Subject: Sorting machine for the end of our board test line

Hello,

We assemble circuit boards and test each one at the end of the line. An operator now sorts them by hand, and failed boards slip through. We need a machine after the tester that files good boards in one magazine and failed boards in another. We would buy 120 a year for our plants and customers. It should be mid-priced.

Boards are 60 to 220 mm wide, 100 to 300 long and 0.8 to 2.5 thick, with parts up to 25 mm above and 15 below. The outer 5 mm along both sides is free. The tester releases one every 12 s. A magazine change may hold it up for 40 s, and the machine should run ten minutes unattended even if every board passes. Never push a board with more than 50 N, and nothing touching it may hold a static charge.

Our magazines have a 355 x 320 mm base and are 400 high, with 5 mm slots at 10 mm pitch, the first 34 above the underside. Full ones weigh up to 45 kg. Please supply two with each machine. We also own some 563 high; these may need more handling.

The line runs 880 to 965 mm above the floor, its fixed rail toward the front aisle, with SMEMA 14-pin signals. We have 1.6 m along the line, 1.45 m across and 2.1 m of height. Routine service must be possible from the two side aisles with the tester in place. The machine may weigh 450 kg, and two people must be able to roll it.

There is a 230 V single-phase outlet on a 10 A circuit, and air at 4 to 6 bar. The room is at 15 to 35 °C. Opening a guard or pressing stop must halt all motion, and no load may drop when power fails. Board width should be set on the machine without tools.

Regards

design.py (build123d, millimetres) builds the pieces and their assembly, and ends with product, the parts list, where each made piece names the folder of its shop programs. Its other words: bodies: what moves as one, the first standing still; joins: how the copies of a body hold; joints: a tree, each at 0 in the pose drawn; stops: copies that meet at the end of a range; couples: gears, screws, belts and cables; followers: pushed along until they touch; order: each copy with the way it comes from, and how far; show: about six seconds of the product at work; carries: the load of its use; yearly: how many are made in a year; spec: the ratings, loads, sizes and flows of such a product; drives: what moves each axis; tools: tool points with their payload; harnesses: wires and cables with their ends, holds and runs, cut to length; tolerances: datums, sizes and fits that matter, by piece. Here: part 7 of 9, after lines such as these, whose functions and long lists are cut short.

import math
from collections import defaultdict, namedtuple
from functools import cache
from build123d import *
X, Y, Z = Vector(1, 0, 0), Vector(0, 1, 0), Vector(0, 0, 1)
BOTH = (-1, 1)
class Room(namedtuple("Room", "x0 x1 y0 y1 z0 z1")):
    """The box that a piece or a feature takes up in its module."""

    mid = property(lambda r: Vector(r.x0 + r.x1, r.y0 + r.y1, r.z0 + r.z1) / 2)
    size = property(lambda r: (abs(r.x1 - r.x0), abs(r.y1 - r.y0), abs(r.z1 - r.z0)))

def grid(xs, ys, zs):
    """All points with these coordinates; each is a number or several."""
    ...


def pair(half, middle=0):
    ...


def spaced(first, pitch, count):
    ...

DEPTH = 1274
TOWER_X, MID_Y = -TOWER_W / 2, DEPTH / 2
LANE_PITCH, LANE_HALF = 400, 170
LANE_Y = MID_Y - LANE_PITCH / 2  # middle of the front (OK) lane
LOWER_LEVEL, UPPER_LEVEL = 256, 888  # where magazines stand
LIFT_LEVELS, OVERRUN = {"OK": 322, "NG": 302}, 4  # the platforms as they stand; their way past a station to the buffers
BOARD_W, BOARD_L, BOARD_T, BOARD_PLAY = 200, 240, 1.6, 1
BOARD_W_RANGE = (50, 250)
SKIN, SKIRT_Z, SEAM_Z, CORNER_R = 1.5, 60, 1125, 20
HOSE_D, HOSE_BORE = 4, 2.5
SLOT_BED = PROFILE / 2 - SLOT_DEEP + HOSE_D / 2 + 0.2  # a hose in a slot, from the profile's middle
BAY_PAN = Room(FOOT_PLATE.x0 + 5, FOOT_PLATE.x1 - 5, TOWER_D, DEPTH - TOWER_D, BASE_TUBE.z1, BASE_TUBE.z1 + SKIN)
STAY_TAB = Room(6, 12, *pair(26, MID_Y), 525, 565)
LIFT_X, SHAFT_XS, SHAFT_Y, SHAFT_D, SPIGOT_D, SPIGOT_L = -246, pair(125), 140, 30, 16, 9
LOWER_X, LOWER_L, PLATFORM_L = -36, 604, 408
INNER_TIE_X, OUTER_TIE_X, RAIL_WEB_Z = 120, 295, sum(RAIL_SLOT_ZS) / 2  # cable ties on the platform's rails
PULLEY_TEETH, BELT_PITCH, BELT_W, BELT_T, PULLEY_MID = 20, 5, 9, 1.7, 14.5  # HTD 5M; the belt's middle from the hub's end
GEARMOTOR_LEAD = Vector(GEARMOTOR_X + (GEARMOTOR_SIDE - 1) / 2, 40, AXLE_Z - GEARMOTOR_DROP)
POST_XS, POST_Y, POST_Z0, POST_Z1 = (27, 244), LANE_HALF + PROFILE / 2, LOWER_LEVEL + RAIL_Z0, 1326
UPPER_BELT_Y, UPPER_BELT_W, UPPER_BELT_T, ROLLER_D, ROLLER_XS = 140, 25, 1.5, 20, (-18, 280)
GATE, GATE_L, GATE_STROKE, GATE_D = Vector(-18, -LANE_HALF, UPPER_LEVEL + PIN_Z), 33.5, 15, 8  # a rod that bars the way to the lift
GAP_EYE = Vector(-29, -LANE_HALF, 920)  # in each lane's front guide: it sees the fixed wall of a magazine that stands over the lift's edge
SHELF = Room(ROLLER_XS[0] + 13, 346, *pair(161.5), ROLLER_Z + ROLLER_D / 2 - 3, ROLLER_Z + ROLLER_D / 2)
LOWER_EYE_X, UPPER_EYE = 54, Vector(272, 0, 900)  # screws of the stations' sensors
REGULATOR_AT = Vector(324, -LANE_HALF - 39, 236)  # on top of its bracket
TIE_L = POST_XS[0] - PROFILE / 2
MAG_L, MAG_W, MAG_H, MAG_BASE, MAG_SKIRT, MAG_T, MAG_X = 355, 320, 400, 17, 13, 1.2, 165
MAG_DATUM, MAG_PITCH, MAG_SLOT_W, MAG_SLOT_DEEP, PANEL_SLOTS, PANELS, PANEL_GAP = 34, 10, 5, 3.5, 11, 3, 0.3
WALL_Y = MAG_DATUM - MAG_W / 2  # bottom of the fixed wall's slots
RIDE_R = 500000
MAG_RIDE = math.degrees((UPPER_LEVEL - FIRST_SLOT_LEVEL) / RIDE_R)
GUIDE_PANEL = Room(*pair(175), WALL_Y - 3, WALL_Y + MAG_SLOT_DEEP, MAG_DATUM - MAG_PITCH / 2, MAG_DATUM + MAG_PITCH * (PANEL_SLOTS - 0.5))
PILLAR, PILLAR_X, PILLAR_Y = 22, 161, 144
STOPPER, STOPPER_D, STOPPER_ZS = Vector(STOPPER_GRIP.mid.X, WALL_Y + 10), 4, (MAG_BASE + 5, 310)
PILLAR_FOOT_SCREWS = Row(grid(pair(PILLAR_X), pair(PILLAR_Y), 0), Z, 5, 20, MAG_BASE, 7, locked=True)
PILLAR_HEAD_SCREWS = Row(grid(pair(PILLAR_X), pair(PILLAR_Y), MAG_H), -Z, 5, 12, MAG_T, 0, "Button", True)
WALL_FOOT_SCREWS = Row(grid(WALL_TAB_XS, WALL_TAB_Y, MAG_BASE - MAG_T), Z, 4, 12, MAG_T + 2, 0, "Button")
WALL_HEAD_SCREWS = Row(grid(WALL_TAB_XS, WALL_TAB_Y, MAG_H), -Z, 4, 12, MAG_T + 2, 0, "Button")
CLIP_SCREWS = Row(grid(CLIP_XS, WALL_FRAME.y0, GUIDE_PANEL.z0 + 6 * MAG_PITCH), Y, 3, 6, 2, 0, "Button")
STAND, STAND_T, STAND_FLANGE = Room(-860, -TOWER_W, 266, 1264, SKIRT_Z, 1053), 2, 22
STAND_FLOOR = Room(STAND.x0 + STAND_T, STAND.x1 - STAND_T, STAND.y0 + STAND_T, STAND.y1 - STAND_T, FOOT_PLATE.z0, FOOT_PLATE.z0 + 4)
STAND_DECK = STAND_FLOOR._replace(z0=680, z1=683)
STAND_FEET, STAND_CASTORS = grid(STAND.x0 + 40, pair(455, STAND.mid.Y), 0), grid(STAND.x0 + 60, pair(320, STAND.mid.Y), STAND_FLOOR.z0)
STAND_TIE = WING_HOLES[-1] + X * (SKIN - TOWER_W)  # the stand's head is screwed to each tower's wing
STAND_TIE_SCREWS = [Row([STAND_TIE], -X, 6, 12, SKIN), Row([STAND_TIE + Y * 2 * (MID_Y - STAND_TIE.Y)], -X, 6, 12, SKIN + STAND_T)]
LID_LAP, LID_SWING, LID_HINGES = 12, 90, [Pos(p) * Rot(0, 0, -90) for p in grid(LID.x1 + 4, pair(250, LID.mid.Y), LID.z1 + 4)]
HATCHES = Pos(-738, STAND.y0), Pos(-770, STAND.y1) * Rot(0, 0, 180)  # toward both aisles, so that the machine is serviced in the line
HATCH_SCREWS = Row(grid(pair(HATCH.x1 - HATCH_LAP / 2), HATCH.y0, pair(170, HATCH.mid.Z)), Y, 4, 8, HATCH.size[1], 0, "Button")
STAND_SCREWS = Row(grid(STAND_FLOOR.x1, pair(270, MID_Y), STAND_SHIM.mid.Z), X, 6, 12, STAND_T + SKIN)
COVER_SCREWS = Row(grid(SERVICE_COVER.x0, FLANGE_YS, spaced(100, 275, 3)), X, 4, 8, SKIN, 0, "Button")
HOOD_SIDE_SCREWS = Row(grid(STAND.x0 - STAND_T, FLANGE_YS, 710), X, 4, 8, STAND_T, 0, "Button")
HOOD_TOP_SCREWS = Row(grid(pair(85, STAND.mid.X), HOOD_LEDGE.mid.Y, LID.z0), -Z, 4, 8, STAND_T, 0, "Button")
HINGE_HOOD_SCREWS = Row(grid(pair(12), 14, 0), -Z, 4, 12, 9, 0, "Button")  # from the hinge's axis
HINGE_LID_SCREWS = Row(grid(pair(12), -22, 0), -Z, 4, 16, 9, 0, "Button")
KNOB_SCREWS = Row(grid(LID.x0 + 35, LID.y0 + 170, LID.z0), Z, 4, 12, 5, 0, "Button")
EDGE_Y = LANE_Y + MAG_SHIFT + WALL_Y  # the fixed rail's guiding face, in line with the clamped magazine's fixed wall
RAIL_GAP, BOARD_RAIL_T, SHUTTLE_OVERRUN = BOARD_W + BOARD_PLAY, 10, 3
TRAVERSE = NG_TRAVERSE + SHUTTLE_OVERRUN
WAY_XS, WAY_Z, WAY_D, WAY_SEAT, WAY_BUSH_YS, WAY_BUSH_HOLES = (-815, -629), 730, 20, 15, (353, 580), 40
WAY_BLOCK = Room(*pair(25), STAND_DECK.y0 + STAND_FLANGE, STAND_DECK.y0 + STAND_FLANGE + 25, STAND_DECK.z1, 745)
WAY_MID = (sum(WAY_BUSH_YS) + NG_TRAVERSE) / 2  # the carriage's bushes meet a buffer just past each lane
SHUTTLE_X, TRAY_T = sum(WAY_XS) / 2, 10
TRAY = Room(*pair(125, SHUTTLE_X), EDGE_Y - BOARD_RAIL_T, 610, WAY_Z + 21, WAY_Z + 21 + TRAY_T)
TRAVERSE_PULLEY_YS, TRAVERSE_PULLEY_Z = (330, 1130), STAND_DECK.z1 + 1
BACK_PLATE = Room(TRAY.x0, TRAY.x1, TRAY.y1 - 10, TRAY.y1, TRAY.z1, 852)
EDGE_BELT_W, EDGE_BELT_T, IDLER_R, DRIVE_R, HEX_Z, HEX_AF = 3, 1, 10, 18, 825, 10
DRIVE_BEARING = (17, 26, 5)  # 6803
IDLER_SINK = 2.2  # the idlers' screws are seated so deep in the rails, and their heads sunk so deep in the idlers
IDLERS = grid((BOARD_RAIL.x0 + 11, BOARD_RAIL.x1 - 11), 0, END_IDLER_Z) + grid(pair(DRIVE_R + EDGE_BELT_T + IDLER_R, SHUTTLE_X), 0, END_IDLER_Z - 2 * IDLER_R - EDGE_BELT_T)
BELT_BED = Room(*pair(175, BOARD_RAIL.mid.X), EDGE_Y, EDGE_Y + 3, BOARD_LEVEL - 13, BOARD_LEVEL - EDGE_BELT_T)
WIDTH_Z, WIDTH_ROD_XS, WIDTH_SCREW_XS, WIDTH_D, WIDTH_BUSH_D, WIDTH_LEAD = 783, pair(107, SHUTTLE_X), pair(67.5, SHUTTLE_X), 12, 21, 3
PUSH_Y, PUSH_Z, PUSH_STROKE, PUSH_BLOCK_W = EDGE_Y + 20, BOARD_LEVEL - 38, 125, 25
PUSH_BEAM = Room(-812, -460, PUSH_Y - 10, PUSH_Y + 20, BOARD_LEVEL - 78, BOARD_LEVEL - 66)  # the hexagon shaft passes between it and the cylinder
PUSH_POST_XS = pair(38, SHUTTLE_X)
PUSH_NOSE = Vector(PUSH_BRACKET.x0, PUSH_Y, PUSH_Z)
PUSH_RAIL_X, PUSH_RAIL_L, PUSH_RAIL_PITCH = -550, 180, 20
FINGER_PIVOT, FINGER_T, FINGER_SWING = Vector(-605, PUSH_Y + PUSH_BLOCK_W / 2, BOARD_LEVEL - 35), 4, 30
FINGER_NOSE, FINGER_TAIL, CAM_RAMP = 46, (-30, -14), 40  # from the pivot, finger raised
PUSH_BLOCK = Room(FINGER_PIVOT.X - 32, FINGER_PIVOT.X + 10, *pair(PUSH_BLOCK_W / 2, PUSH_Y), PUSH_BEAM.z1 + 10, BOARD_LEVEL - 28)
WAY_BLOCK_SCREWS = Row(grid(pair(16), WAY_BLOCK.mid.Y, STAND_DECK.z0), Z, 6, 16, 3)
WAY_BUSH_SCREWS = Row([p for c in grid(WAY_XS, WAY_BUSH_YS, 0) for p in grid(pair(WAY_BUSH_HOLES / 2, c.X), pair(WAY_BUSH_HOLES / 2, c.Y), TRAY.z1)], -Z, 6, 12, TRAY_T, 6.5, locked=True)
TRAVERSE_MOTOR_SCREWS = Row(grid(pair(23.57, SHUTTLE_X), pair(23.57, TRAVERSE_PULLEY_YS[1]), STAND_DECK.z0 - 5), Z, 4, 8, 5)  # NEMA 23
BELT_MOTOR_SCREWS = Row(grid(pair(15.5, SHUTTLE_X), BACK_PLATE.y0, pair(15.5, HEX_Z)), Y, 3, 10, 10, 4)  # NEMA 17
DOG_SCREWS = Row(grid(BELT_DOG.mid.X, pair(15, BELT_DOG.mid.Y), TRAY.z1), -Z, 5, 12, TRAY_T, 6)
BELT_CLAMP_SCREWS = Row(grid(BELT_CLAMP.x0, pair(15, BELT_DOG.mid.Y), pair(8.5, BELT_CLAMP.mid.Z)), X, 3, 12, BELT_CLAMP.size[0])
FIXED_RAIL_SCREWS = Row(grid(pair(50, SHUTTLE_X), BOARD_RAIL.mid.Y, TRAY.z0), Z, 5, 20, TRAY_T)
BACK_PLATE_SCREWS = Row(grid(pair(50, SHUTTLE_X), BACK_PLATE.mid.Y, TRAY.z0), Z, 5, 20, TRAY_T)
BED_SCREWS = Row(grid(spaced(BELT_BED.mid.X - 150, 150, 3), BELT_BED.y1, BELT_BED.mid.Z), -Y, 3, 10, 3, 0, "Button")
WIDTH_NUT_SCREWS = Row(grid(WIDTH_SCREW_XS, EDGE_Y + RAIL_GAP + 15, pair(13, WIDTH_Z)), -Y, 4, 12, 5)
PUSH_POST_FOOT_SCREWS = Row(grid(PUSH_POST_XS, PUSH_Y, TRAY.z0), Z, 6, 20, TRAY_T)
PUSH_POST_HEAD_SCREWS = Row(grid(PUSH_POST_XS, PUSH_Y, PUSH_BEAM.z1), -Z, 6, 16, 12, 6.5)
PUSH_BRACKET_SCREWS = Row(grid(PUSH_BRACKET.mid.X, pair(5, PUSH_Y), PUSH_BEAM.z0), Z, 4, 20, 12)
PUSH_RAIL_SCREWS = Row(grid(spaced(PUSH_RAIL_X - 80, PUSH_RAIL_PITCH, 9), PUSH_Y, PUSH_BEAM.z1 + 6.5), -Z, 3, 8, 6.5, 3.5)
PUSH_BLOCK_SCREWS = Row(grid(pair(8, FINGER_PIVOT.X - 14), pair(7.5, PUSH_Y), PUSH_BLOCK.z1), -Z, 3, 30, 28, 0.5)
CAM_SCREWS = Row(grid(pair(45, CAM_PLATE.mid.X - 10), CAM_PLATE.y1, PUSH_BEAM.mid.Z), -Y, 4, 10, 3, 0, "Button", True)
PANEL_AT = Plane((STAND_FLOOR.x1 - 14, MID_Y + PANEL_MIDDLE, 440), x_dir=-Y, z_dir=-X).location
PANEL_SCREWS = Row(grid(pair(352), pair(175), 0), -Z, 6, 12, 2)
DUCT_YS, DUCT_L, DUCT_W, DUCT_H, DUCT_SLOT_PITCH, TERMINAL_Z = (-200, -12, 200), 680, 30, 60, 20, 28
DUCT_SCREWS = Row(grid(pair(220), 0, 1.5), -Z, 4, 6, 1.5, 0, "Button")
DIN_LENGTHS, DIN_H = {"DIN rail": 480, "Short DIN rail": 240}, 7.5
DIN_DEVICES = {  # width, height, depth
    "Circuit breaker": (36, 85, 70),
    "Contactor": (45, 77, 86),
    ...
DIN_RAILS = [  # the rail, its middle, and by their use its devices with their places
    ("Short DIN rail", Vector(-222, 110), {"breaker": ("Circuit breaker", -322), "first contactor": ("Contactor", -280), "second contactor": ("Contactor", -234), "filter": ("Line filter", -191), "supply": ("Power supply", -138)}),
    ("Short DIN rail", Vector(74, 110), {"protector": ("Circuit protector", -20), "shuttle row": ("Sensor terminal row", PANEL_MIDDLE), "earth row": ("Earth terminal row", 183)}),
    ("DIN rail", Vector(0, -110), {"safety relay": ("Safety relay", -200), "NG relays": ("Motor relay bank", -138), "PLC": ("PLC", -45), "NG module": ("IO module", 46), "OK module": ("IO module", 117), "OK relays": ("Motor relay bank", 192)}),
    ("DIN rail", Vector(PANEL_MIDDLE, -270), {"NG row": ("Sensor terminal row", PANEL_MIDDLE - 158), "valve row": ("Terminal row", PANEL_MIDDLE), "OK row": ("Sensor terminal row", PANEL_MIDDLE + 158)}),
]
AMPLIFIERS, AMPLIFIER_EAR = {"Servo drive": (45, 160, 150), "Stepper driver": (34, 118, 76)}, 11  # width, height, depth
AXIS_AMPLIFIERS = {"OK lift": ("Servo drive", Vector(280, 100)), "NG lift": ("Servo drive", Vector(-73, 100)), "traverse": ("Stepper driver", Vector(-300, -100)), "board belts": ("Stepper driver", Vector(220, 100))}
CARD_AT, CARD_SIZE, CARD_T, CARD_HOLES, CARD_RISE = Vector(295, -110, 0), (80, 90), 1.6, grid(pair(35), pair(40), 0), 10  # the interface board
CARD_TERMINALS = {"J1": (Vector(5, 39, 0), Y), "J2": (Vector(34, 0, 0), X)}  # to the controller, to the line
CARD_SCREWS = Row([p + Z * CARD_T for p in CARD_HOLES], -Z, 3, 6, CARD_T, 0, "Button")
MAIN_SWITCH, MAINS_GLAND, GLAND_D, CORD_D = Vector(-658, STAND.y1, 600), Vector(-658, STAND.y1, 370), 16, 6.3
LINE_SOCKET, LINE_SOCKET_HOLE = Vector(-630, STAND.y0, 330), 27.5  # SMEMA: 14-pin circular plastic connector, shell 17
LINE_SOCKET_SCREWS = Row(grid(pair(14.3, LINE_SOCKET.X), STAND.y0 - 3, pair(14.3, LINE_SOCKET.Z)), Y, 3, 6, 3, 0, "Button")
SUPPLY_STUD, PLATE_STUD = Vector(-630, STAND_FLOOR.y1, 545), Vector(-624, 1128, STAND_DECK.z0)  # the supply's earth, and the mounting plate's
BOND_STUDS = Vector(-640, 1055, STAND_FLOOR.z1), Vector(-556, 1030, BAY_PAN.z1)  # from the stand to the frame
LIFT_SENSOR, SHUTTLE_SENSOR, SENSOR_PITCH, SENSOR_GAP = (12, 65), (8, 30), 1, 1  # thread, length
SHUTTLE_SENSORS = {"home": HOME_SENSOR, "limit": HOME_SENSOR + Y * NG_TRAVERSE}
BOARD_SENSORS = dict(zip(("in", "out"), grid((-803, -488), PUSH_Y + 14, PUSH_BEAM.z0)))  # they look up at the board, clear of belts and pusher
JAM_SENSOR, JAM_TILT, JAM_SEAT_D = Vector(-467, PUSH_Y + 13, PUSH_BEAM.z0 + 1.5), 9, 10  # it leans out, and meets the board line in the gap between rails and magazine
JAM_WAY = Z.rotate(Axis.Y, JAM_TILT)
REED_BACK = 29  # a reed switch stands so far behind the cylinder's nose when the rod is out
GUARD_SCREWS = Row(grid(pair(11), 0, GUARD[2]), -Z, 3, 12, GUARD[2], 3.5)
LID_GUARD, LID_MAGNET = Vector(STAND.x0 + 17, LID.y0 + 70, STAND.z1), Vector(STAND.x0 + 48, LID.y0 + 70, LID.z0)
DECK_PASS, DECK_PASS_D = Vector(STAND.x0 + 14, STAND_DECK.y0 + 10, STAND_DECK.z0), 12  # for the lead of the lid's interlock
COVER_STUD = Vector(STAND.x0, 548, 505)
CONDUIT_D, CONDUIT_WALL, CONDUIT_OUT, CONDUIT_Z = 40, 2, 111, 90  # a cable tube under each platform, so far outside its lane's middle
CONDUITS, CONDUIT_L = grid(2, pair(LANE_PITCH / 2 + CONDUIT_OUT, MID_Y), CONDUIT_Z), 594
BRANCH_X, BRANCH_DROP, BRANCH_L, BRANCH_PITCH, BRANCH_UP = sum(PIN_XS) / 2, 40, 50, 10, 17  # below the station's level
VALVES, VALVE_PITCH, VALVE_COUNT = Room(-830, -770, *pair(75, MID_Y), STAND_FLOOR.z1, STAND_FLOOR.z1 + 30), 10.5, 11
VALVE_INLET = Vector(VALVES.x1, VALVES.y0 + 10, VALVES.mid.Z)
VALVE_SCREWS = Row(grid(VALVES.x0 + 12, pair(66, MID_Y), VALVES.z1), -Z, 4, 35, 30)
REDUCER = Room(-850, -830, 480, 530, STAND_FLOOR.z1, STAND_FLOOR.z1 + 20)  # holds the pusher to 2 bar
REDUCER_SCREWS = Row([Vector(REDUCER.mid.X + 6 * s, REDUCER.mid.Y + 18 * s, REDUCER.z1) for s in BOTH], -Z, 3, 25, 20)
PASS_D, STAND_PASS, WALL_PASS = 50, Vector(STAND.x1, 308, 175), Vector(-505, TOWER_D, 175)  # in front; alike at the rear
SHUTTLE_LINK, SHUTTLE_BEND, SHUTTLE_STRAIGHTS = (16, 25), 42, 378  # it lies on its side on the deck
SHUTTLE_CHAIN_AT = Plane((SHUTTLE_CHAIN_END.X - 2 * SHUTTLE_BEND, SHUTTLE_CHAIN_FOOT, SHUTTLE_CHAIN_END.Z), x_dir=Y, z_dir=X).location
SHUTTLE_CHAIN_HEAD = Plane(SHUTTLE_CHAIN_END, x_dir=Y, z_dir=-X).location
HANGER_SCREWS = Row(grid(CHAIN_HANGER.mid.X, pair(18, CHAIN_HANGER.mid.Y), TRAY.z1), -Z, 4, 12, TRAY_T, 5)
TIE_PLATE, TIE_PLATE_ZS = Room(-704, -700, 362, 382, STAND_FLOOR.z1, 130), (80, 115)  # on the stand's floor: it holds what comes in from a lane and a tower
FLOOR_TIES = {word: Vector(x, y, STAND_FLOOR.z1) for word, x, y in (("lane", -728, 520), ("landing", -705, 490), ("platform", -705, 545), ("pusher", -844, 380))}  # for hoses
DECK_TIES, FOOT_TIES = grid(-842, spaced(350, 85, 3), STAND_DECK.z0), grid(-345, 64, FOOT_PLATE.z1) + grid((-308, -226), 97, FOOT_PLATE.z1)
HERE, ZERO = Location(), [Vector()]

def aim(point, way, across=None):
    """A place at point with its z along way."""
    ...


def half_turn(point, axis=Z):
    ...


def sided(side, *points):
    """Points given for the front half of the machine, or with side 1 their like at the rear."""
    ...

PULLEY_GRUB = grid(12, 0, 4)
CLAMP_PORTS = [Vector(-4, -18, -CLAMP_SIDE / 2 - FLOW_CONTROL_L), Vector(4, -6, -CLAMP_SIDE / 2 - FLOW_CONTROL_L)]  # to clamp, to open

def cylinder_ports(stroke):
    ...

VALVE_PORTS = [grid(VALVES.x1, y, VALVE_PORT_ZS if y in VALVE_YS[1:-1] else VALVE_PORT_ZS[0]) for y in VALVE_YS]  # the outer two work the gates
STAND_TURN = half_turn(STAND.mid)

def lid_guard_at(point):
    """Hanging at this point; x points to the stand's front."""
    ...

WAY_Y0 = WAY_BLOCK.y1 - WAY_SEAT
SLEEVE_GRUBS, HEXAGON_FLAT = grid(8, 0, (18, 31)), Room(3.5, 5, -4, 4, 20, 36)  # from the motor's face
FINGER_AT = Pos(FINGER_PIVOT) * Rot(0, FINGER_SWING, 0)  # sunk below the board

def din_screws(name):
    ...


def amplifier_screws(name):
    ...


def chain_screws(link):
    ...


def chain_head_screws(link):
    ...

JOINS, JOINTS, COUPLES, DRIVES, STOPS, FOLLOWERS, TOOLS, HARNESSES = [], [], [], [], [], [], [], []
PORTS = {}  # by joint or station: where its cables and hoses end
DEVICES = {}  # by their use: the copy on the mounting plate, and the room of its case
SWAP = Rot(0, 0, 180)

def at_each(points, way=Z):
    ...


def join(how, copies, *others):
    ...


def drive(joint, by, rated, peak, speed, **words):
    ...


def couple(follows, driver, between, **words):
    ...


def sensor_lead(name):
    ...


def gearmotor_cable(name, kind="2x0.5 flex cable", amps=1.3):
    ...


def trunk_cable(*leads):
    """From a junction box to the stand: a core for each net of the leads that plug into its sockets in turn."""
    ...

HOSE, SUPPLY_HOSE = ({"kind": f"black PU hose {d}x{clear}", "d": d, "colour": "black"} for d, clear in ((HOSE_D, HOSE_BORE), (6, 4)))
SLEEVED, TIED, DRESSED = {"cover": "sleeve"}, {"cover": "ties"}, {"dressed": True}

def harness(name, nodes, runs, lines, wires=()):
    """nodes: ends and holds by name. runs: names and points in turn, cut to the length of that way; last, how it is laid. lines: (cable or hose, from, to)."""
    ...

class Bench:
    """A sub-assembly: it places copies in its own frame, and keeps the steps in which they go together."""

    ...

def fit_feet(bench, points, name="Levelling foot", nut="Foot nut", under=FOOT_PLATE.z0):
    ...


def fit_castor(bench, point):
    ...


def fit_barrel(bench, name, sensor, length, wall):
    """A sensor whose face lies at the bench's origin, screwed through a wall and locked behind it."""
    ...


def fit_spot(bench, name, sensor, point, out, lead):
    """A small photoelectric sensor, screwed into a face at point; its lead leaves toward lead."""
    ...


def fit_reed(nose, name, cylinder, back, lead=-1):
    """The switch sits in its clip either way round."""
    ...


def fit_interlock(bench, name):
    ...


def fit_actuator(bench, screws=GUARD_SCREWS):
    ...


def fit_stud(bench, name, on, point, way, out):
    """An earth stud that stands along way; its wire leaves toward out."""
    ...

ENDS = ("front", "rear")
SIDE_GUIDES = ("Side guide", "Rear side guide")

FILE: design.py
def build_magazine(machine, name, place):
    bench = Bench(f"{name} magazine", place, f"{name} magazine")
    bench.put("Magazine plate", Pos(0, 0, MAG_BASE))
    bench.put("Magazine runner", [HERE, SWAP], -Z * 20)
    bench.put("Magazine pillar", [Pos(p - Vector(PILLAR_X, PILLAR_Y)) for p in PILLAR_FOOT_SCREWS.points])
    bench.screws(PILLAR_FOOT_SCREWS)
    walls, panels = [HERE, half_turn((0, WALL_Y + RAIL_GAP / 2, 0))], []
    for word, side in zip(("fixed wall", "movable wall"), walls):
        wall, tiers = bench.aside(word, side), [Pos(0, 0, z) for z in spaced(0, GUIDE_PANEL.size[2], PANELS)]
        wall.put("Wall frame")
        for tier in tiers:
            panels.append(wall.put("Guide panel", tier, Y * 20))
        wall.screws(CLIP_SCREWS, tiers)
        bench.take(wall, Z * 400)
    bench.put("Magazine plate", Pos(0, 0, MAG_H))
    bench.screws(PILLAR_HEAD_SCREWS)
    for side, nut in zip(walls, ("Wall nut", "Wall lock")):
        for row in (WALL_FOOT_SCREWS, WALL_HEAD_SCREWS):
            bench.at(side).put(nut, at_each([p + row.way * row.grip for p in row.points], row.way), [row.way * 20, -Y * 40])
            bench.screws(row._replace(locked=nut == "Wall nut"), [side])
    if name == "NG":  # this one has an upright stopper bar at its far end
        stopper = bench.aside("stopper")
        bar = stopper.put("Stopper bar", Pos(STOPPER + Z * STOPPER_ZS[0]))
        grips = [stopper.put("Stopper grip", Pos(0, 0, z), Z * end * 70) for z, end in zip(STOPPER_ZS, BOTH)]
        bench.take(stopper, X * 20)
        for grip, panel in zip(grips, (panels[0], panels[PANELS - 1])):
            join("glue", grip, panel)
        join("glue", grips, bar)
    machine.take(bench, X * 400)
    fetching = {f"{name} lift": UPPER_LEVEL - LIFT_LEVELS[name], f"{name} upper gate": GATE_STROKE}
    ways = {"slide": [-MAG_RUN, MAG_L + 100], "turn": [0, MAG_RIDE]}
    machine.joint(bench.body, "turn-slide", place.position - X * (MAG_RUN + RIDE_R), X, about=machine.way(Y), range=ways, loose=True, after=fetching)


MAG_RUN = MAG_X - MAG_L / 2 - (LIFT_X - PLATFORM_L / 2)  # from the upper station to the platform's stop


def dress_rail(bench, rail, y, inward, word, pulley_body):
    """Belt bed, idlers, drive pulley and edge belt on a board rail's guiding face. Gives the drive pulley."""
    face = bench.at(aim((SHUTTLE_X, y, HEX_Z), inward))
    outer, inner = face.unit(["Drive bearing outer", ("Drive bearing inner", pulley_body)], Pos(0, 0, -DRIVE_BEARING[2]), Z * 10)
    pulley = face.at(body=pulley_body).put("Drive pulley", come=Z * 12)
    join("press", outer, rail)
    join("press", inner, pulley)
    bed = bench.at(HERE if inward.Y > 0 else half_turn((BELT_BED.mid.X, EDGE_Y + RAIL_GAP / 2, 0)))
    bed.put("Belt bed", come=Y * 10)
    bed.screws(BED_SCREWS)
    idlers = {}
    for k, p in enumerate(IDLERS, 1):
        body = f"{word} idler {k}"
        idlers[body] = bench.at(body=body).put("Belt idler", aim(p + Y * y, inward), inward * 10)
        bench.joint(body, "hinge", p + Y * y, Y)
    bench.put("Shoulder screw", at_each([p + Y * y - inward * IDLER_SINK for p in IDLERS], inward), inward * 15)
    belt = bench.put("Edge belt", Pos(Y * y + inward * (BOARD_PLAY + EDGE_BELT_W) / 2), "wound")
    bench.joint(pulley_body, "hinge", (SHUTTLE_X, y, HEX_Z), Y)
    for k, (body, idler) in enumerate(idlers.items()):
        couple(body, pulley_body, [idler, pulley], belt=belt, **({"crossed": True} if k > 1 else {}))
    return pulley


def build_pusher(bench):
    """An air cylinder drives a block along a profile rail; a cam slot raises the finger behind the board."""
    bench.put("Pusher beam")
    for (word, p), lead in zip(BOARD_SENSORS.items(), (X, -X)):
        fit_spot(bench, f"board {word}", "Board sensor", p, -Z, lead)
    fit_spot(bench, "board jam", "Jam sensor", JAM_SENSOR, -JAM_WAY, -Y)
    bench.put("Pusher post", at_each(grid(PUSH_POST_XS, PUSH_Y, TRAY.z1)), -Z * 20)
    bench.screws(PUSH_POST_HEAD_SCREWS)
    bench.unit(["Pusher rail", ("Pusher carriage", "pusher")], Pos(PUSH_RAIL_X, PUSH_Y, PUSH_BEAM.z1))
    bench.screws(PUSH_RAIL_SCREWS._replace(points=PUSH_RAIL_SCREWS.points[2::3]))
    bench.put("Pusher bracket")
    bench.screws(PUSH_BRACKET_SCREWS)
    nose = bench.at(aim(PUSH_NOSE, X))
    cylinder = nose.unit(["Pusher cylinder", ("Pusher cylinder rod", "pusher")], come=-Z * 50)
    PORTS["pusher"] = [nose.port(cylinder[0], p, -Y) for p in cylinder_ports(PUSH_STROKE)]
    slide = bench.at(body="pusher")
    slide.put("Rod nut", aim((PUSH_BLOCK.x0, PUSH_Y, PUSH_Z), -X), X * 20)
    slide.put("Pusher block", come=X * 15)
    slide.screws(PUSH_BLOCK_SCREWS)
    finger = bench.at(FINGER_AT, "finger")
    lever, pin = finger.put("Pusher finger", come=Y * 20), finger.put("Cam pin", aim((FINGER_TAIL[0], 0.5, FINGER_TAIL[1]), Y), Y * 20)
    join("press", pin, lever)
    slide.put("Shoulder screw", aim(FINGER_PIVOT, Y), Y * 15)
    cam = bench.put("Pusher cam", come=Y * 20)
    bench.screws(CAM_SCREWS)
    bench.joint("pusher", "slide", (PUSH_RAIL_X, PUSH_Y, PUSH_BEAM.z1), X, (0, PUSH_STROKE))
    slide.joint("finger", "hinge", FINGER_PIVOT, -Y, (-1, FINGER_SWING + 1))
    FOLLOWERS.append({"joint": "finger", "between": [pin, cam], "pushed": True})
    drive("pusher", cylinder, 40, 121, 250)  # regulated to 2 bar to spare the board


def build_shuttle(stand):
    """The carriage with its board conveyor, width setting and pusher, on two shafts across the machine."""
    bench = Bench("shuttle", HERE, "shuttle")
    handwheel_range = [(w - BOARD_W) * 360 / WIDTH_LEAD for w in BOARD_W_RANGE]
    bench.joint("shuttle", "slide", (SHUTTLE_X, TRAY.mid.Y, WAY_Z), Y, (-SHUTTLE_OVERRUN, TRAVERSE), on="frame")
    bench.joint("width", "slide", (SHUTTLE_X, EDGE_Y + RAIL_GAP, WIDTH_Z), Y, [w - BOARD_W for w in BOARD_W_RANGE])
    bench.put("Shuttle tray")
    bench.put("Traverse bush", at_each(grid(WAY_XS, WAY_BUSH_YS, TRAY.z0), -Z), -Z * 20)
    bench.screws(WAY_BUSH_SCREWS)
    dog = bench.put("Belt dog", come=-Z * 20)
    bench.screws(DOG_SCREWS)
    bench.put("Chain hanger", come=-Z * 20)
    bench.screws(HANGER_SCREWS)
    fixed = bench.put("Fixed board rail")
    bench.screws(FIXED_RAIL_SCREWS)
    join("press", bench.put("Flanged bush", at_each(grid(WIDTH_SCREW_XS, EDGE_Y, WIDTH_Z), Y), Y * 15), fixed)
    dress_rail(bench, fixed, EDGE_Y, Y, "fixed", "board belts")
    pusher = bench.aside("pusher")
    build_pusher(pusher)
    bench.take(pusher, Z * 180)
    bench.screws(PUSH_POST_FOOT_SCREWS)
    rods = bench.put("Width rod", at_each(grid(WIDTH_ROD_XS, EDGE_Y, WIDTH_Z), Y), Y * 20)
    collars = [bench.put("Narrow stop collar", at_each(grid(WIDTH_ROD_XS, EDGE_Y, WIDTH_Z), Y), Y * 300)]

    rail, y, turning = bench.aside("moving rail", body="width"), EDGE_Y + RAIL_GAP, ("handwheel", "second width screw")
    moving = rail.put("Moving board rail")
    bushes = rail.put("Width bush", at_each(grid(WIDTH_ROD_XS, y, WIDTH_Z), Y), Y * 15)
    join("press", bushes, moving)
    sliding = dress_rail(rail, moving, y, -Y, "moving", "sliding pulley")
    sets = [[rail.copy("Width nut", aim((x, y, WIDTH_Z), Y)), rail.copy("Width screw", aim((x, EDGE_Y, WIDTH_Z), Y), body)] for x, body in zip(WIDTH_SCREW_XS, turning)]
    for parts in sets:
        rail.step(parts, Y * 180)
    rail.screws(WIDTH_NUT_SCREWS)
    bench.take(rail, Y * 200)
    collars.append(bench.put("Wide stop collar", at_each(grid(WIDTH_ROD_XS, BACK_PLATE.y0, WIDTH_Z), -Y), Y * 20))
    for width, two in zip(BOARD_W_RANGE, collars):
        STOPS.append({"joint": "width", "at": width - BOARD_W, "between": [bushes[0], two[0]]})
        for collar, rod in zip(two, rods):
            join("press", collar, rod)

    back = bench.aside("back")
    plate = back.put("Shuttle back plate")
    join("press", back.put("Flanged bush", at_each(grid(WIDTH_SCREW_XS, BACK_PLATE.y0, WIDTH_Z), -Y), -Y * 15), plate)
    line = back.at(aim((SHUTTLE_X, BACK_PLATE.y1, HEX_Z), -Y), "board belts")
    motor = line.unit([("Board belt motor", "shuttle"), "Board belt motor shaft"], come=-Z * 30)
    back.screws(BELT_MOTOR_SCREWS)
    line.put("Shaft sleeve")
    hexagon_shaft = line.put("Hexagon shaft")
    for point, tip in zip(SLEEVE_GRUBS, (2, 3.5)):
        line.set_screw(point, tip)
    bench.take(back, Y * 330)
    bench.screws(BACK_PLATE_SCREWS)
    couple("sliding pulley", "board belts", [sliding, hexagon_shaft], ratio=1)
    drive("board belts", motor, 0.25, 0.42, 520)
    PORTS["board belts"] = bench.port(motor[0], (SHUTTLE_X, BACK_PLATE.y1 + 34, HEX_Z - 21.15), -Z, "lead")
    pulleys = []
    for x, body in zip(WIDTH_SCREW_XS, turning):
        hub = bench.at(aim((x, BACK_PLATE.y1 + 2, WIDTH_Z), Y), body)
        pulleys.append(hub.put("Shaft pulley"))
        hub.set_screw(PULLEY_GRUB[0], 3.5)
        bench.joint(body, "hinge", (x, BACK_PLATE.y1, WIDTH_Z), -Y, handwheel_range if body == "handwheel" else None)
    link = bench.put("Width belt", aim((WIDTH_SCREW_XS[0], BACK_PLATE.y1 + 2, WIDTH_Z), Y), "wound")
    wheel = bench.at(aim((WIDTH_SCREW_XS[0], BACK_PLATE.y1 + 24, WIDTH_Z), Y), "handwheel")
    wheel.put("Handwheel")
    wheel.set_screw(PULLEY_GRUB[0], 3.5)
    couple("width", "handwheel", sets[0], ratio=WIDTH_LEAD / 360, unit=True)
    couple(turning[1], "handwheel", pulleys[::-1], belt=link)

    ways, far = bench.at(body="frame"), half_turn((SHUTTLE_X, WAY_MID, 0))
    shafts = ways.put("Traverse shaft", at_each(grid(WAY_XS, WAY_Y0, WAY_Z), Y), Y * 340)
    for turn, order in ((HERE, 1), (far, -1)):
        for x, shaft in zip(WAY_XS, shafts[::order]):
            end = ways.at(turn * Pos(x, 0))
            join("press", end.put("Traverse buffer", aim((0, WAY_BLOCK.y1, WAY_Z), Y), -Y * 80), shaft)
            end.put("Way block", come=-Y * 20)
            end.at(aim((0, WAY_BLOCK.y1 - WAY_SEAT / 2, WAY_Z), Y, Z)).set_screw(X * (WAY_BLOCK.z1 - WAY_Z), WAY_D / 2 - 0.01)

    idler_y, motor_y = TRAVERSE_PULLEY_YS
    motor = stand.unit(["Traverse motor", ("Traverse motor shaft", "traverse pulley")], Pos(SHUTTLE_X, motor_y, STAND_DECK.z0), -Z * 30)
    stand.screws(TRAVERSE_MOTOR_SCREWS, [HERE], -Z * 80, -X * 200)
    hub = stand.at(Pos(SHUTTLE_X, motor_y, TRAVERSE_PULLEY_Z), "traverse pulley")
    pulley = hub.put("Shaft pulley")
    hub.set_screw(PULLEY_GRUB[0], 3.5)
    idler = stand.unit(["Traverse idler stud", ("Traverse idler", "traverse idler")], Pos(SHUTTLE_X, idler_y, TRAVERSE_PULLEY_Z))[1]
    stand.put("Idler nut", aim((SHUTTLE_X, idler_y, STAND_DECK.z0), -Z), -Z * 20)
    stand.step([stand.copy("Shuttle drag chain", SHUTTLE_CHAIN_AT), bench.copy("Shuttle chain bracket", SHUTTLE_CHAIN_HEAD)], Z * 50)
    stand.screws(chain_screws(SHUTTLE_LINK), [SHUTTLE_CHAIN_AT])
    stand.take(bench, [Z * 40, -X * 420])
    stand.at(body="shuttle").screws(chain_head_screws(SHUTTLE_LINK), [SHUTTLE_CHAIN_HEAD])
    belt = stand.put("Traverse belt", aim((SHUTTLE_X, idler_y, TRAVERSE_PULLEY_Z), Z, Y), "wound")
    stand.at(body="shuttle").put("Belt clamp", come=-X * 10)
    stand.at(body="shuttle").screws(BELT_CLAMP_SCREWS)
    for body, y in (("traverse pulley", motor_y), ("traverse idler", idler_y)):
        stand.joint(body, "hinge", (SHUTTLE_X, y, TRAVERSE_PULLEY_Z), Z)
    couple("traverse pulley", "shuttle", [pulley, dog], belt=belt, ratio=360 / (PULLEY_TEETH * BELT_PITCH))
    couple("traverse idler", "traverse pulley", [idler, pulley], belt=belt)
    drive("shuttle", motor, 60, 115, 400)
    PORTS["shuttle"] = stand.port(motor[0], (SHUTTLE_X, motor_y - 28.2, STAND_DECK.z0 - 68), -Y, "lead")


def fit_electrics(stand):
    panel = Bench("electrics", PANEL_AT)
    panel.put("Mounting plate")
    panel.put("Wiring duct", at_each(grid(0, DUCT_YS, 0)))
    panel.screws(DUCT_SCREWS, at_each(grid(0, DUCT_YS, 0)))
    for kind, middle, devices in DIN_RAILS:
        rail = panel.put(kind, Pos(middle))
        panel.screws(din_screws(kind), [Pos(middle)])
        for use, (name, x) in devices.items():
            (width, height, depth), copy = DIN_DEVICES[name], panel.put(name, Pos(x, middle.Y, DIN_H))
            DEVICES[use] = copy, Room(*pair(width / 2, x), *pair(height / 2, middle.Y), DIN_H, DIN_H + depth)
            join("snap", copy, rail)
    for use, (name, place) in AXIS_AMPLIFIERS.items():
        (width, height, depth), copy = AMPLIFIERS[name], panel.put(name, Pos(place))
        DEVICES[use] = copy, Room(*pair(width / 2, place.X), *pair(height / 2 - AMPLIFIER_EAR, place.Y), 0, depth)
        panel.screws(amplifier_screws(name), [Pos(place)])
    panel.put("Board standoff", at_each([CARD_AT + p for p in CARD_HOLES]))
    card = panel.at(Pos(CARD_AT + Z * CARD_RISE))
    board = card.put("Interface board")
    card.screws(CARD_SCREWS)
    for ref, (p, out) in CARD_TERMINALS.items():
        PORTS[ref] = {"board": board, "ref": ref, "at": card.point(p + out * 5 + Z * 6), "out": card.way(out)}
    stand.take(panel, -X * 300)
    stand.screws(PANEL_SCREWS, [PANEL_AT])
    for word, face in SHUTTLE_SENSORS.items():
        fit_barrel(stand.at(aim(face, -Z)), f"shuttle {word}", "Shuttle sensor", SHUTTLE_SENSOR[1], face.Z - STAND_DECK.z0)
    for word, stroke, lead in (("pusher out", 0, 1), ("pusher back", PUSH_STROKE, -1)):  # on top of the barrel, their leads toward each other
        fit_reed(stand.at(aim(PUSH_NOSE, -X, Y), "shuttle"), word, "Pusher cylinder-1", -REED_BACK - stroke, lead)


def fit_inlets(stand):
    """Mains cord and main switch in the stand's rear wall, the socket for the line's signals in its front wall."""
    switch, gland = stand.at(aim(MAIN_SWITCH, Y)), stand.at(aim(MAINS_GLAND, Y))
    parts = switch.unit(["Main switch plate", ("Main switch handle", "main switch")])
    contacts = stand.put("Main switch contacts", aim(MAIN_SWITCH, Y), [-Y * 25, -Z * 120, -X * 300])
    switch.joint("main switch", "hinge", (0, 0, 0), Z, (0, 90), holds_by=parts)
    for word, way in (("switch in", -Z), ("switch out", Z)):
        PORTS[word] = stand.port(contacts, MAIN_SWITCH - Y * 40 + way * 22, way, "ferrule", X, pitch=14)
    gland.put("Mains gland")
    gland.put("Gland nut", aim(-Z * STAND_T, -Z), -Z * 20)
    PORTS["line socket"] = stand.port(stand.put("Line socket", come=-Y * 20), LINE_SOCKET + Y * 12, Y, "lead", Z, pitch=2)
    stand.screws(LINE_SOCKET_SCREWS)

def build_stand(machine):
    stand = Bench("stand")
    body = stand.put("Stand body")
    floor = stand.put("Stand floor", come=-Z * 20)
    join("weld", floor, body, *stand.put("Weld nut", at_each([p + Z * STAND_FLOOR.z1 for p in STAND_FEET])))
    fit_stud(stand, "supply earth", body, SUPPLY_STUD, -Y, -Z)
    fit_stud(stand, "stand earth", floor, BOND_STUDS[0], Z, -Y)
    join("weld", stand.put("Tie plate", [HERE, Pos(0, DEPTH - 2 * TIE_PLATE.mid.Y)]), floor)
    deck = stand.put("Stand deck", come=Z * 400)
    join("weld", deck, body)
    fit_stud(stand, "plate earth", deck, PLATE_STUD, -Z, -Y)
    join("weld", stand.put("Hood ledge", [HERE, STAND_TURN]), body)
    join("weld", stand.at(PANEL_AT).put("Plate bar", [Pos(p.X, 0) for p in PANEL_SCREWS.points[::2]]), body)
    join("weld", stand.put("Chain tab"), deck)
    join("weld", stand.put("Stand lug", [HERE, Pos(-STAND_T, 2 * (MID_Y - STAND_TIE.Y))]), body)
    join("snap", stand.put("Stand grommet", at_each(grid(STAND.x1, (STAND_PASS.Y, DEPTH - STAND_PASS.Y), STAND_PASS.Z), X), X * 10), body)
    join("snap", stand.put("Deck grommet", aim(DECK_PASS, -Z), -Z * 10), deck)
    fit_feet(stand, STAND_FEET)
    for point in STAND_CASTORS:
        fit_castor(stand, point)
    build_shuttle(stand)
    for y, inward in ((0, Y), (2 * (WAY_MID - WAY_BLOCK.mid.Y), -Y)):
        stand.screws(WAY_BLOCK_SCREWS, at_each(grid(WAY_XS, y, 0)), -Z * 90, inward * 20, -X * 300)
    fit_inlets(stand)
    machine.take(stand, -X * 150)
    machine.screws(STAND_SCREWS, [HERE], Z * 60, -X * 300)
    for row in STAND_TIE_SCREWS:
        machine.screws(row)
    for k, mouth in enumerate(CONDUITS, 1):
        for end, out in ((mouth, X), (mouth - X * CONDUIT_L, -X)):
            join("press", machine.put("Conduit bush", aim(end, out), out * 10), f"Cable tube-{k}")
    fit_electrics(machine)
    reducer = machine.put("Pusher regulator", come=-X * 60)
    machine.screws(REDUCER_SCREWS)
    PORTS["reducer"] = [machine.port(reducer, REDUCER.mid + way * (REDUCER.size[1] / 2), way) for way in (Y, -Y)]
    valves = machine.put("Valve manifold", come=-X * 120)
    machine.screws(VALVE_SCREWS)
    ports = [[machine.port(valves, p, X) for p in outlets] for outlets in VALVE_PORTS]
    PORTS["valves"], PORTS["gate valves"] = ports[1:-1], ports[0] + ports[-1]
    PORTS["valve inlet"] = machine.port(valves, VALVE_INLET, X)
    PORTS["valve plug"] = machine.port(valves, (VALVES.mid.X, VALVES.y1, VALVES.mid.Z), Y, "D-sub 25", X)
    for k, y in enumerate(DUCT_YS, 1):
        join("snap", machine.at(PANEL_AT).put("Duct cover", Pos(0, y, DUCT_H), Z * 10), f"Wiring duct-{k}")
    cover = Bench("cover")
    fit_stud(cover, "cover earth", cover.put("Service cover"), COVER_STUD, X, -Z)
    machine.take(cover, -X * 20)
    machine.screws(COVER_SCREWS)
    for place in HATCHES:
        machine.at(place).put("Service hatch", come=-Y * 20)
    machine.screws(HATCH_SCREWS, HATCHES)
    cowl = Bench("hood")
    hood = cowl.put("Hood")
    fit_interlock(cowl.at(lid_guard_at(LID_GUARD)), "lid")
    machine.take(cowl, [-X * 8, Z * 380])
    machine.screws(HOOD_SIDE_SCREWS)
    machine.screws(HOOD_TOP_SCREWS, [HERE, STAND_TURN])
    lid = Bench("lid", HERE, "lid")
    pane = lid.put("Lid")
    lid.put("Lid knob", Pos(KNOB_SCREWS.points[0] + Z * KNOB_SCREWS.grip))
    lid.screws(KNOB_SCREWS)
    fit_actuator(lid.at(lid_guard_at(LID_MAGNET)), GUARD_SCREWS._replace(length=16))
    hinges = [lid.unit([("Lid hinge base", "frame"), "Lid hinge leaf"], place) for place in LID_HINGES]
    lid.put("Hinge strip", come=-Z * 20)
    lid.screws(HINGE_LID_SCREWS, LID_HINGES)
    machine.take(lid)
    machine.screws(HINGE_HOOD_SCREWS, LID_HINGES)
    machine.joint("lid", "hinge", LID_HINGES[0].position, Y, (0, LID_SWING), holds_by=hinges[0])
    STOPS.append({"joint": "lid", "at": 0, "between": [pane, hood]})
    STOPS.append({"joint": "lid", "at": LID_SWING, "between": hinges[0][::-1]})


# ======================================================================== Wiring


def terminals(use, edge="bottom", along=0, z=TERMINAL_Z):
    """The terminals on a device's top or bottom, so far toward the rear of its middle. Ferrules are crimped on once the cables are drawn in."""
    (copy, case), up = DEVICES[use], edge == "top"
    return Bench("", PANEL_AT).port(copy, (case.mid.X - along, case.y1 if up else case.y0, z), Y if up else -Y, "ferrule", X, pitch=2, fitted_in_place=True)


def socket(use, by="ferrule"):
    """In the middle of a device's face."""
    copy, case = DEVICES[use]
    return Bench("", PANEL_AT).port(copy, (case.mid.X, case.mid.Y, case.z1), Z, by, X)


def beyond(port, *moves):
    """The points that a line reaches by these moves from a port."""
    return [list(Vector(port["at"]) + Vector(move)) for move in moves]


def plate_tie(side, face, level, d):
    """A bundle of diameter d on the outer (-1) or inner face of a tie plate."""
    x = TIE_PLATE.mid.X + face * (TIE_PLATE.size[0] + d + 1) / 2
    return Bench("").tie(f"Tie plate-{(side + 3) // 2}", *sided(side, (x, TIE_PLATE.mid.Y, TIE_PLATE_ZS[level])), Y)


def floor_tie(word, d, side=-1):
    return Bench("").tie("Stand floor-1", *sided(side, FLOOR_TIES[word] + Z * (d + 1) / 2), Y)


def foot_tie(side, place, d):
    return Bench("").tie(f"Foot plate-{(side + 3) // 2}", *sided(side, FOOT_TIES[place] + Z * (d + 1) / 2), X)


def to_valve(port, side, tie):
    """A hose's bow from a tie on the floor to its valve."""
    out = tie["at"][0] - VALVES.x1
    return beyond(port, (out - 2, side * 36, -3), (out / 2, side * 4, 0))


def wire_lane(name, side):
    """The lane's motors and sensors plug into a box on the base tube. Its trunk, both stations' hoses and in front the air supply go through the conduit to the stand."""
    machine, number = Bench(name), (side + 3) // 2

    def outward(*points):
        """Their y counts from the lane's middle outward."""
        return sided(side, *[(x, LANE_Y - y, z) for x, y, z in points])

    def rail_clips(word, xs, out, d):
        """Under the outer (1) or the inner rail, clear of the guard pan."""
        rail = f"Lower {ENDS[side * out > 0]} rail-{number}"
        return {f"{word} {k}": machine.clip(rail, *outward((x, out * (LANE_HALF - 11), POST_Z0 - (d + 0.5) / 2)), X) for k, x in enumerate(xs, 1)}

    def bay_clip(x, y, d):
        return machine.clip("Bay pan-1", *outward((x, y, BAY_PAN.z1 + (d + 0.5) / 2)), Y)

    def into_box(word, x, y):
        """The bow over its plug of a lead that comes from x, y."""
        return [*beyond(plugs[f"{word} plug"], (x, side * y, 58), (x / 3, side * y / 3, 52)), f"{word} plug"]

    def plug_in(title, words, holds, runs):
        ends = {key: node for word in words for key, node in ((word, PORTS[word]), (f"{word} plug", plugs[f"{word} plug"]))}
        harness(f"{name} {title}", ends | holds, runs, [(leads[word], f"{word} plug", word) for word in words])

    upper, end, loaded, gap = sensors = [f"{name} upper loaded", f"{name} lower end", f"{name} lower loaded", f"{name} upper gap"]
    belts, chains = f"{name} upper belts", f"{name} lower chains"
    leads = {sensor: sensor_lead(sensor) for sensor in sensors} | {belts: gearmotor_cable(f"{name} upper", "2x0.25 cable", 0.6), chains: gearmotor_cable(f"{name} lower")}
    second, fourth = (end, chains)[::side]
    uses = (loaded, second, gap, fourth, upper, belts)
    plugs = {f"{word} plug": port for word, port in zip(uses, PORTS[f"{name} lane sockets"])}
    slot_x, clip_x, beside, lead_x = POST_XS[1] + SLOT_BED + 0.2, ROLLER_XS[1] + 32, -POST_Y - 3.7, LOWER_X + GEARMOTOR_LEAD.X
    (end_x, _, eye_z), lead_y = PORTS[end]["at"], side * GEARMOTOR_LEAD.Y
    motor_slot, sensor_slot = (machine.under(f"Grey slot strip-{number}", *outward((slot_x, y, 0))[0][:2], word) for word, y in (("motor", -POST_Y), ("sensor", beside)))
    shelf = {f"shelf {k}": machine.clip(f"Shelf-{number}", *outward((clip_x, y, SHELF.z0 - 2)), Y) for k, y in enumerate(spaced(100, -100, 3), 1)}
    guide = {"guide": machine.clip(f"{SIDE_GUIDES[side > 0]}-{number}", *outward((clip_x, LANE_HALF + 2, UPPER_LEVEL)), Z)}
    inner, along_rail = rail_clips("inner", (185, 95), -1, 7.8), rail_clips("rail", (end_x - 95, 305), side, 3.5)
    end_holds = along_rail | {"end rail": machine.clip(f"Lower rear rail-{number}", *outward((end_x - 41, side * (LANE_HALF + 2), LOWER_LEVEL + RAIL_WEB_Z)), Z)}
    end_run = [end, *outward((end_x - 4, side * 190, eye_z - 2), (end_x - 28, side * 192, eye_z - 22), (end_x - 40, side * 175, 248)), "end rail"]
    end_run += [*outward(*[(end_x - back, side * y, z) for back, y, z in ((43, 175, 186), (56, 171, 170), (76, 161, 173))]), *along_rail]
    inner_runs = [
        [upper, *outward((278, 192, 948), (300, 192, 934), (clip_x, 175, 910)), *guide, *outward((clip_x, 171, 864), (clip_x, 154, 852), (clip_x, 125, 874)), *shelf],
        ["shelf 3", *outward((clip_x - 4, -122, 874), (280, -152, 850), (266, -170, 838), (263, -183, 826), (slot_x + 1, beside + 1, 810)), *sensor_slot],
        ["sensor bottom", *outward((slot_x + 1, beside, 166), (slot_x - 16, -180, 148), (slot_x - 42, -164, 166)), *inner, *into_box(upper, 30, -14)],
        [belts, *outward((ROLLER_XS[1] - 8, -POST_Y, 836), (slot_x + 2, -POST_Y, 814)), *motor_slot, *outward((slot_x - 2, -POST_Y, 171), (slot_x - 18, -176, 158), (slot_x - 42, -163, 169)), "inner 1"],
        ["inner 2", *into_box(belts, 30, -10)],
    ]
    outer_runs = [[loaded, *outward((LOWER_EYE_X, 192, eye_z - 6), (52, 194, eye_z - 34), (50, 180, 200), (44, 170, 168), (20, 138, 152), (-6, 98, 146)), "bay", *into_box(loaded, -8, 30)]]
    inner_leads, outer_leads = ([upper, belts], {**motor_slot, **sensor_slot, **shelf, **guide, **inner}, inner_runs), ([loaded], {"bay": bay_clip(-13, 60, 6)}, outer_runs)
    words, holds, runs = inner_leads if side < 0 else outer_leads  # the end sensor is on the rear rail
    onward = {} if side < 0 else rail_clips("outer", (190, 100), 1, 3.5)
    words.append(end)
    holds |= end_holds | onward
    runs += [[*end_run, "inner 1"], ["inner 2", *into_box(end, 30, -16)]] if side < 0 else [[*end_run, *onward, *outward((56, 150, 168), (20, 128, 154), (-6, 94, 147)), "bay", *into_box(end, -16, 28)]]
    plug_in("inner leads", *inner_leads)
    plug_in("outer leads", *outer_leads)
    plug_in("lane motor", [chains], {}, [[chains, *outward((lead_x + 20, lead_y, 210), (lead_x + 26, lead_y, 180), (lead_x + 18, lead_y - 20, 154)), *into_box(chains, 32, 8)]])

    bare_frame = {"after": "Wall grommet-2"}
    wing = {f"wing {k}": machine.clip(f"Side panel-{3 * number - 2}", *outward((-SKIN - 3.5, 201, z)), Z) | bare_frame for k, z in enumerate(spaced(790, -135, 4), 1)}
    nodes = {
        "box": PORTS[f"{name} lane trunk"],
        "terminals": terminals(f"{name} row", along=side * 17),
        **wing,
        "wing foot": machine.clip(f"Side panel-{3 * number - 2}", *outward((3.5, 182, 215)), Z) | bare_frame,
        "side rail": machine.clip(f"Lower {ENDS[side > 0]} rail-{number}", *outward((78, LANE_HALF + 4.2, POST_Z0 + 12)), Z),
        "mouth": machine.tie(None, *outward((10, CONDUIT_OUT, CONDUIT_Z)), X),
        "stand": plate_tie(side, -1, 0, 16),
        "floor": floor_tie("lane", 12, side),
    }
    runs = [
        ["box", *outward((14, 36, 79), (48, 54, 82), (70, 82, 86), (46, 108, 89)), "mouth"],
        ["side rail", *outward((72, 166, 153), (52, 134, 110), (31, 116, 94)), "mouth"],
        [*wing, *outward((-6, 190, 350), (-6, 174, 322), (-1, 169, 306), (5, 174, 288), (5, 181, 255)), "wing foot", *outward((6, 178, 165), (24, 155, 118), (38, 128, 98), (30, 113, 91)), "mouth"],
        ["mouth", *outward((TOWER_X, CONDUIT_OUT, CONDUIT_Z - 8), (STAND.x1 - 10, CONDUIT_OUT, CONDUIT_Z - 6), (-665, CONDUIT_OUT - 2, 82), (-702, 93, 80)), "stand", SLEEVED],
        ["stand", *sided(side, (-702, 425, 79), (-665, 456, 84), (-630, 462, 103)), "terminals"],
        ["stand", *sided(side, (-720, 446, 76)), "floor"],
    ]
    lines = [(trunk_cable(*[leads[word] for word in uses]), "terminals", "box")]
    if side < 0:  # the gap sensor's lead goes down the wing with the gate's hose
        nodes |= {gap: PORTS[gap], f"{gap} plug": plugs[f"{gap} plug"], "bay": bay_clip(-28, 85, 3.5)}
        runs.append([gap, *outward((GAP_EYE.X, 180, 947), (GAP_EYE.X, 200, 947), (GAP_EYE.X + 2, 208, 920), (-22, 208, 875), (-8, 203, 825)), "wing 1"])
        runs.append(["wing foot", *outward((3.5, 179, 182), (-1, 160, 156), (-22, 124, 145)), "bay", *outward((-28, -10, 145)), *into_box(gap, -22, 22)])
        lines.append((leads[gap], f"{gap} plug", gap))
    else:  # between the lanes, down the back of the first post and over its stay
        x, y, post = TIE_L - 2, -LANE_HALF - 6.5, f"Cage post-{2 * len(POST_XS) + 1}"
        above, below = ({f"post {z}": machine.clip(post, *outward((x, y, z)), Z) for z in zs} for zs in (spaced(810, -105, 3), spaced(490, -95, 4)))
        face = machine.clip(f"Side guide-{number}", *outward((GAP_EYE.X, -LANE_HALF - 2, SHELF.z1)), Z)
        run = [gap, "guide", *outward((-26, y - 1, 860), (x - 6, y, 834)), *above, *outward(*[(STAY_TAB.x0 - 6, y, z) for z in (STAY_TAB.z1, STAY_TAB.z0)]), *below]
        plug_in("gap lead", [gap], {"guide": face, **above, **below}, [[*run, *outward((x - 7, y + 1, 172), (-8, -150, 156)), *into_box(gap, -18, -22)]])
    hoses = [("gate", HOSE, PORTS[f"{name} upper gate"], [*outward((-15, 182, 842), (-7, 198, 815)), "wing 1"], PORTS["gate valves"][side > 0])]
    for n, station in enumerate(("upper", "lower")):
        for k, (line, port) in enumerate(zip(("clamp", "open"), CLAMP_PORTS)):
            out, x = LANE_HALF - port.Y, POST_XS[0] + (2 * k - 1) * (HOSE_D / 2 + 0.2)
            if station == "upper":  # over the clamps, and down the first post's outer slot
                z, slot = UPPER_LEVEL + 6 * k, POST_Y + SLOT_BED
                under = machine.under(f"Side slot strip-{number}", *outward((x, slot, 0))[0][:2], line)
                route = outward((BRANCH_X, out, z + 20), (120, out, z + 42), (80, out + 18, z + 54), (48, 214, z + 72), (POST_XS[0], 209, z + 66), (POST_XS[0], 199, z + 50), (x, slot, UPPER_LEVEL + 30))
                route += [*under, *outward((x, slot, POST_Z0 - 12), (x + 12, slot - 20, 120), (46, 140, 96), (32, 115, CONDUIT_Z)), "mouth"]
                nodes |= under
            else:
                z = LOWER_LEVEL + 5 * k
                route = [*outward((BRANCH_X, out, z - 6), (132, out + 14, z + 6), (114, 203, z - 8), (86, 184, z - 42)), "side rail"]
            hoses.append((f"{station} {line}", HOSE, PORTS[f"{name} {station}"][k], route, PORTS["valves"][::-side][n][k]))
    if side < 0:
        x, clips = REGULATOR_AT.X, rail_clips("air clip", (290, 130), 1, 6)
        nodes |= clips
        hoses.append(("air", SUPPLY_HOSE, PORTS["regulator"], [*outward((x + 33, 204, 166), (x + 20, 184, 154), (x - 4, 164, 168)), *clips, *outward((92, 150, 166), (66, 124, 118), (40, 112, 93)), "mouth"], PORTS["valve inlet"]))
    for word, kind, port, route, valve in hoses:
        nodes |= {word: port, f"{word} valve": valve}
        runs += [[word, *route], ["floor", *to_valve(valve, side, nodes["floor"]), f"{word} valve"]]
        lines.append((kind, f"{word} valve", word))
    harness(f"{name} lane", nodes, runs, lines)


def across_bay(side, up):
    """From the stand's grommet round the bay's corner and through the tower's."""
    (x0, y0, z), (x1, y1, _) = STAND_PASS + Z * up, WALL_PASS
    return sided(side, (x0 - 20, y0, z), (x0 + 10, y0, z), (x1 - 20, y0 - 20, z), (x1, y1 + 10, z), (x1, y1 - 20, z))
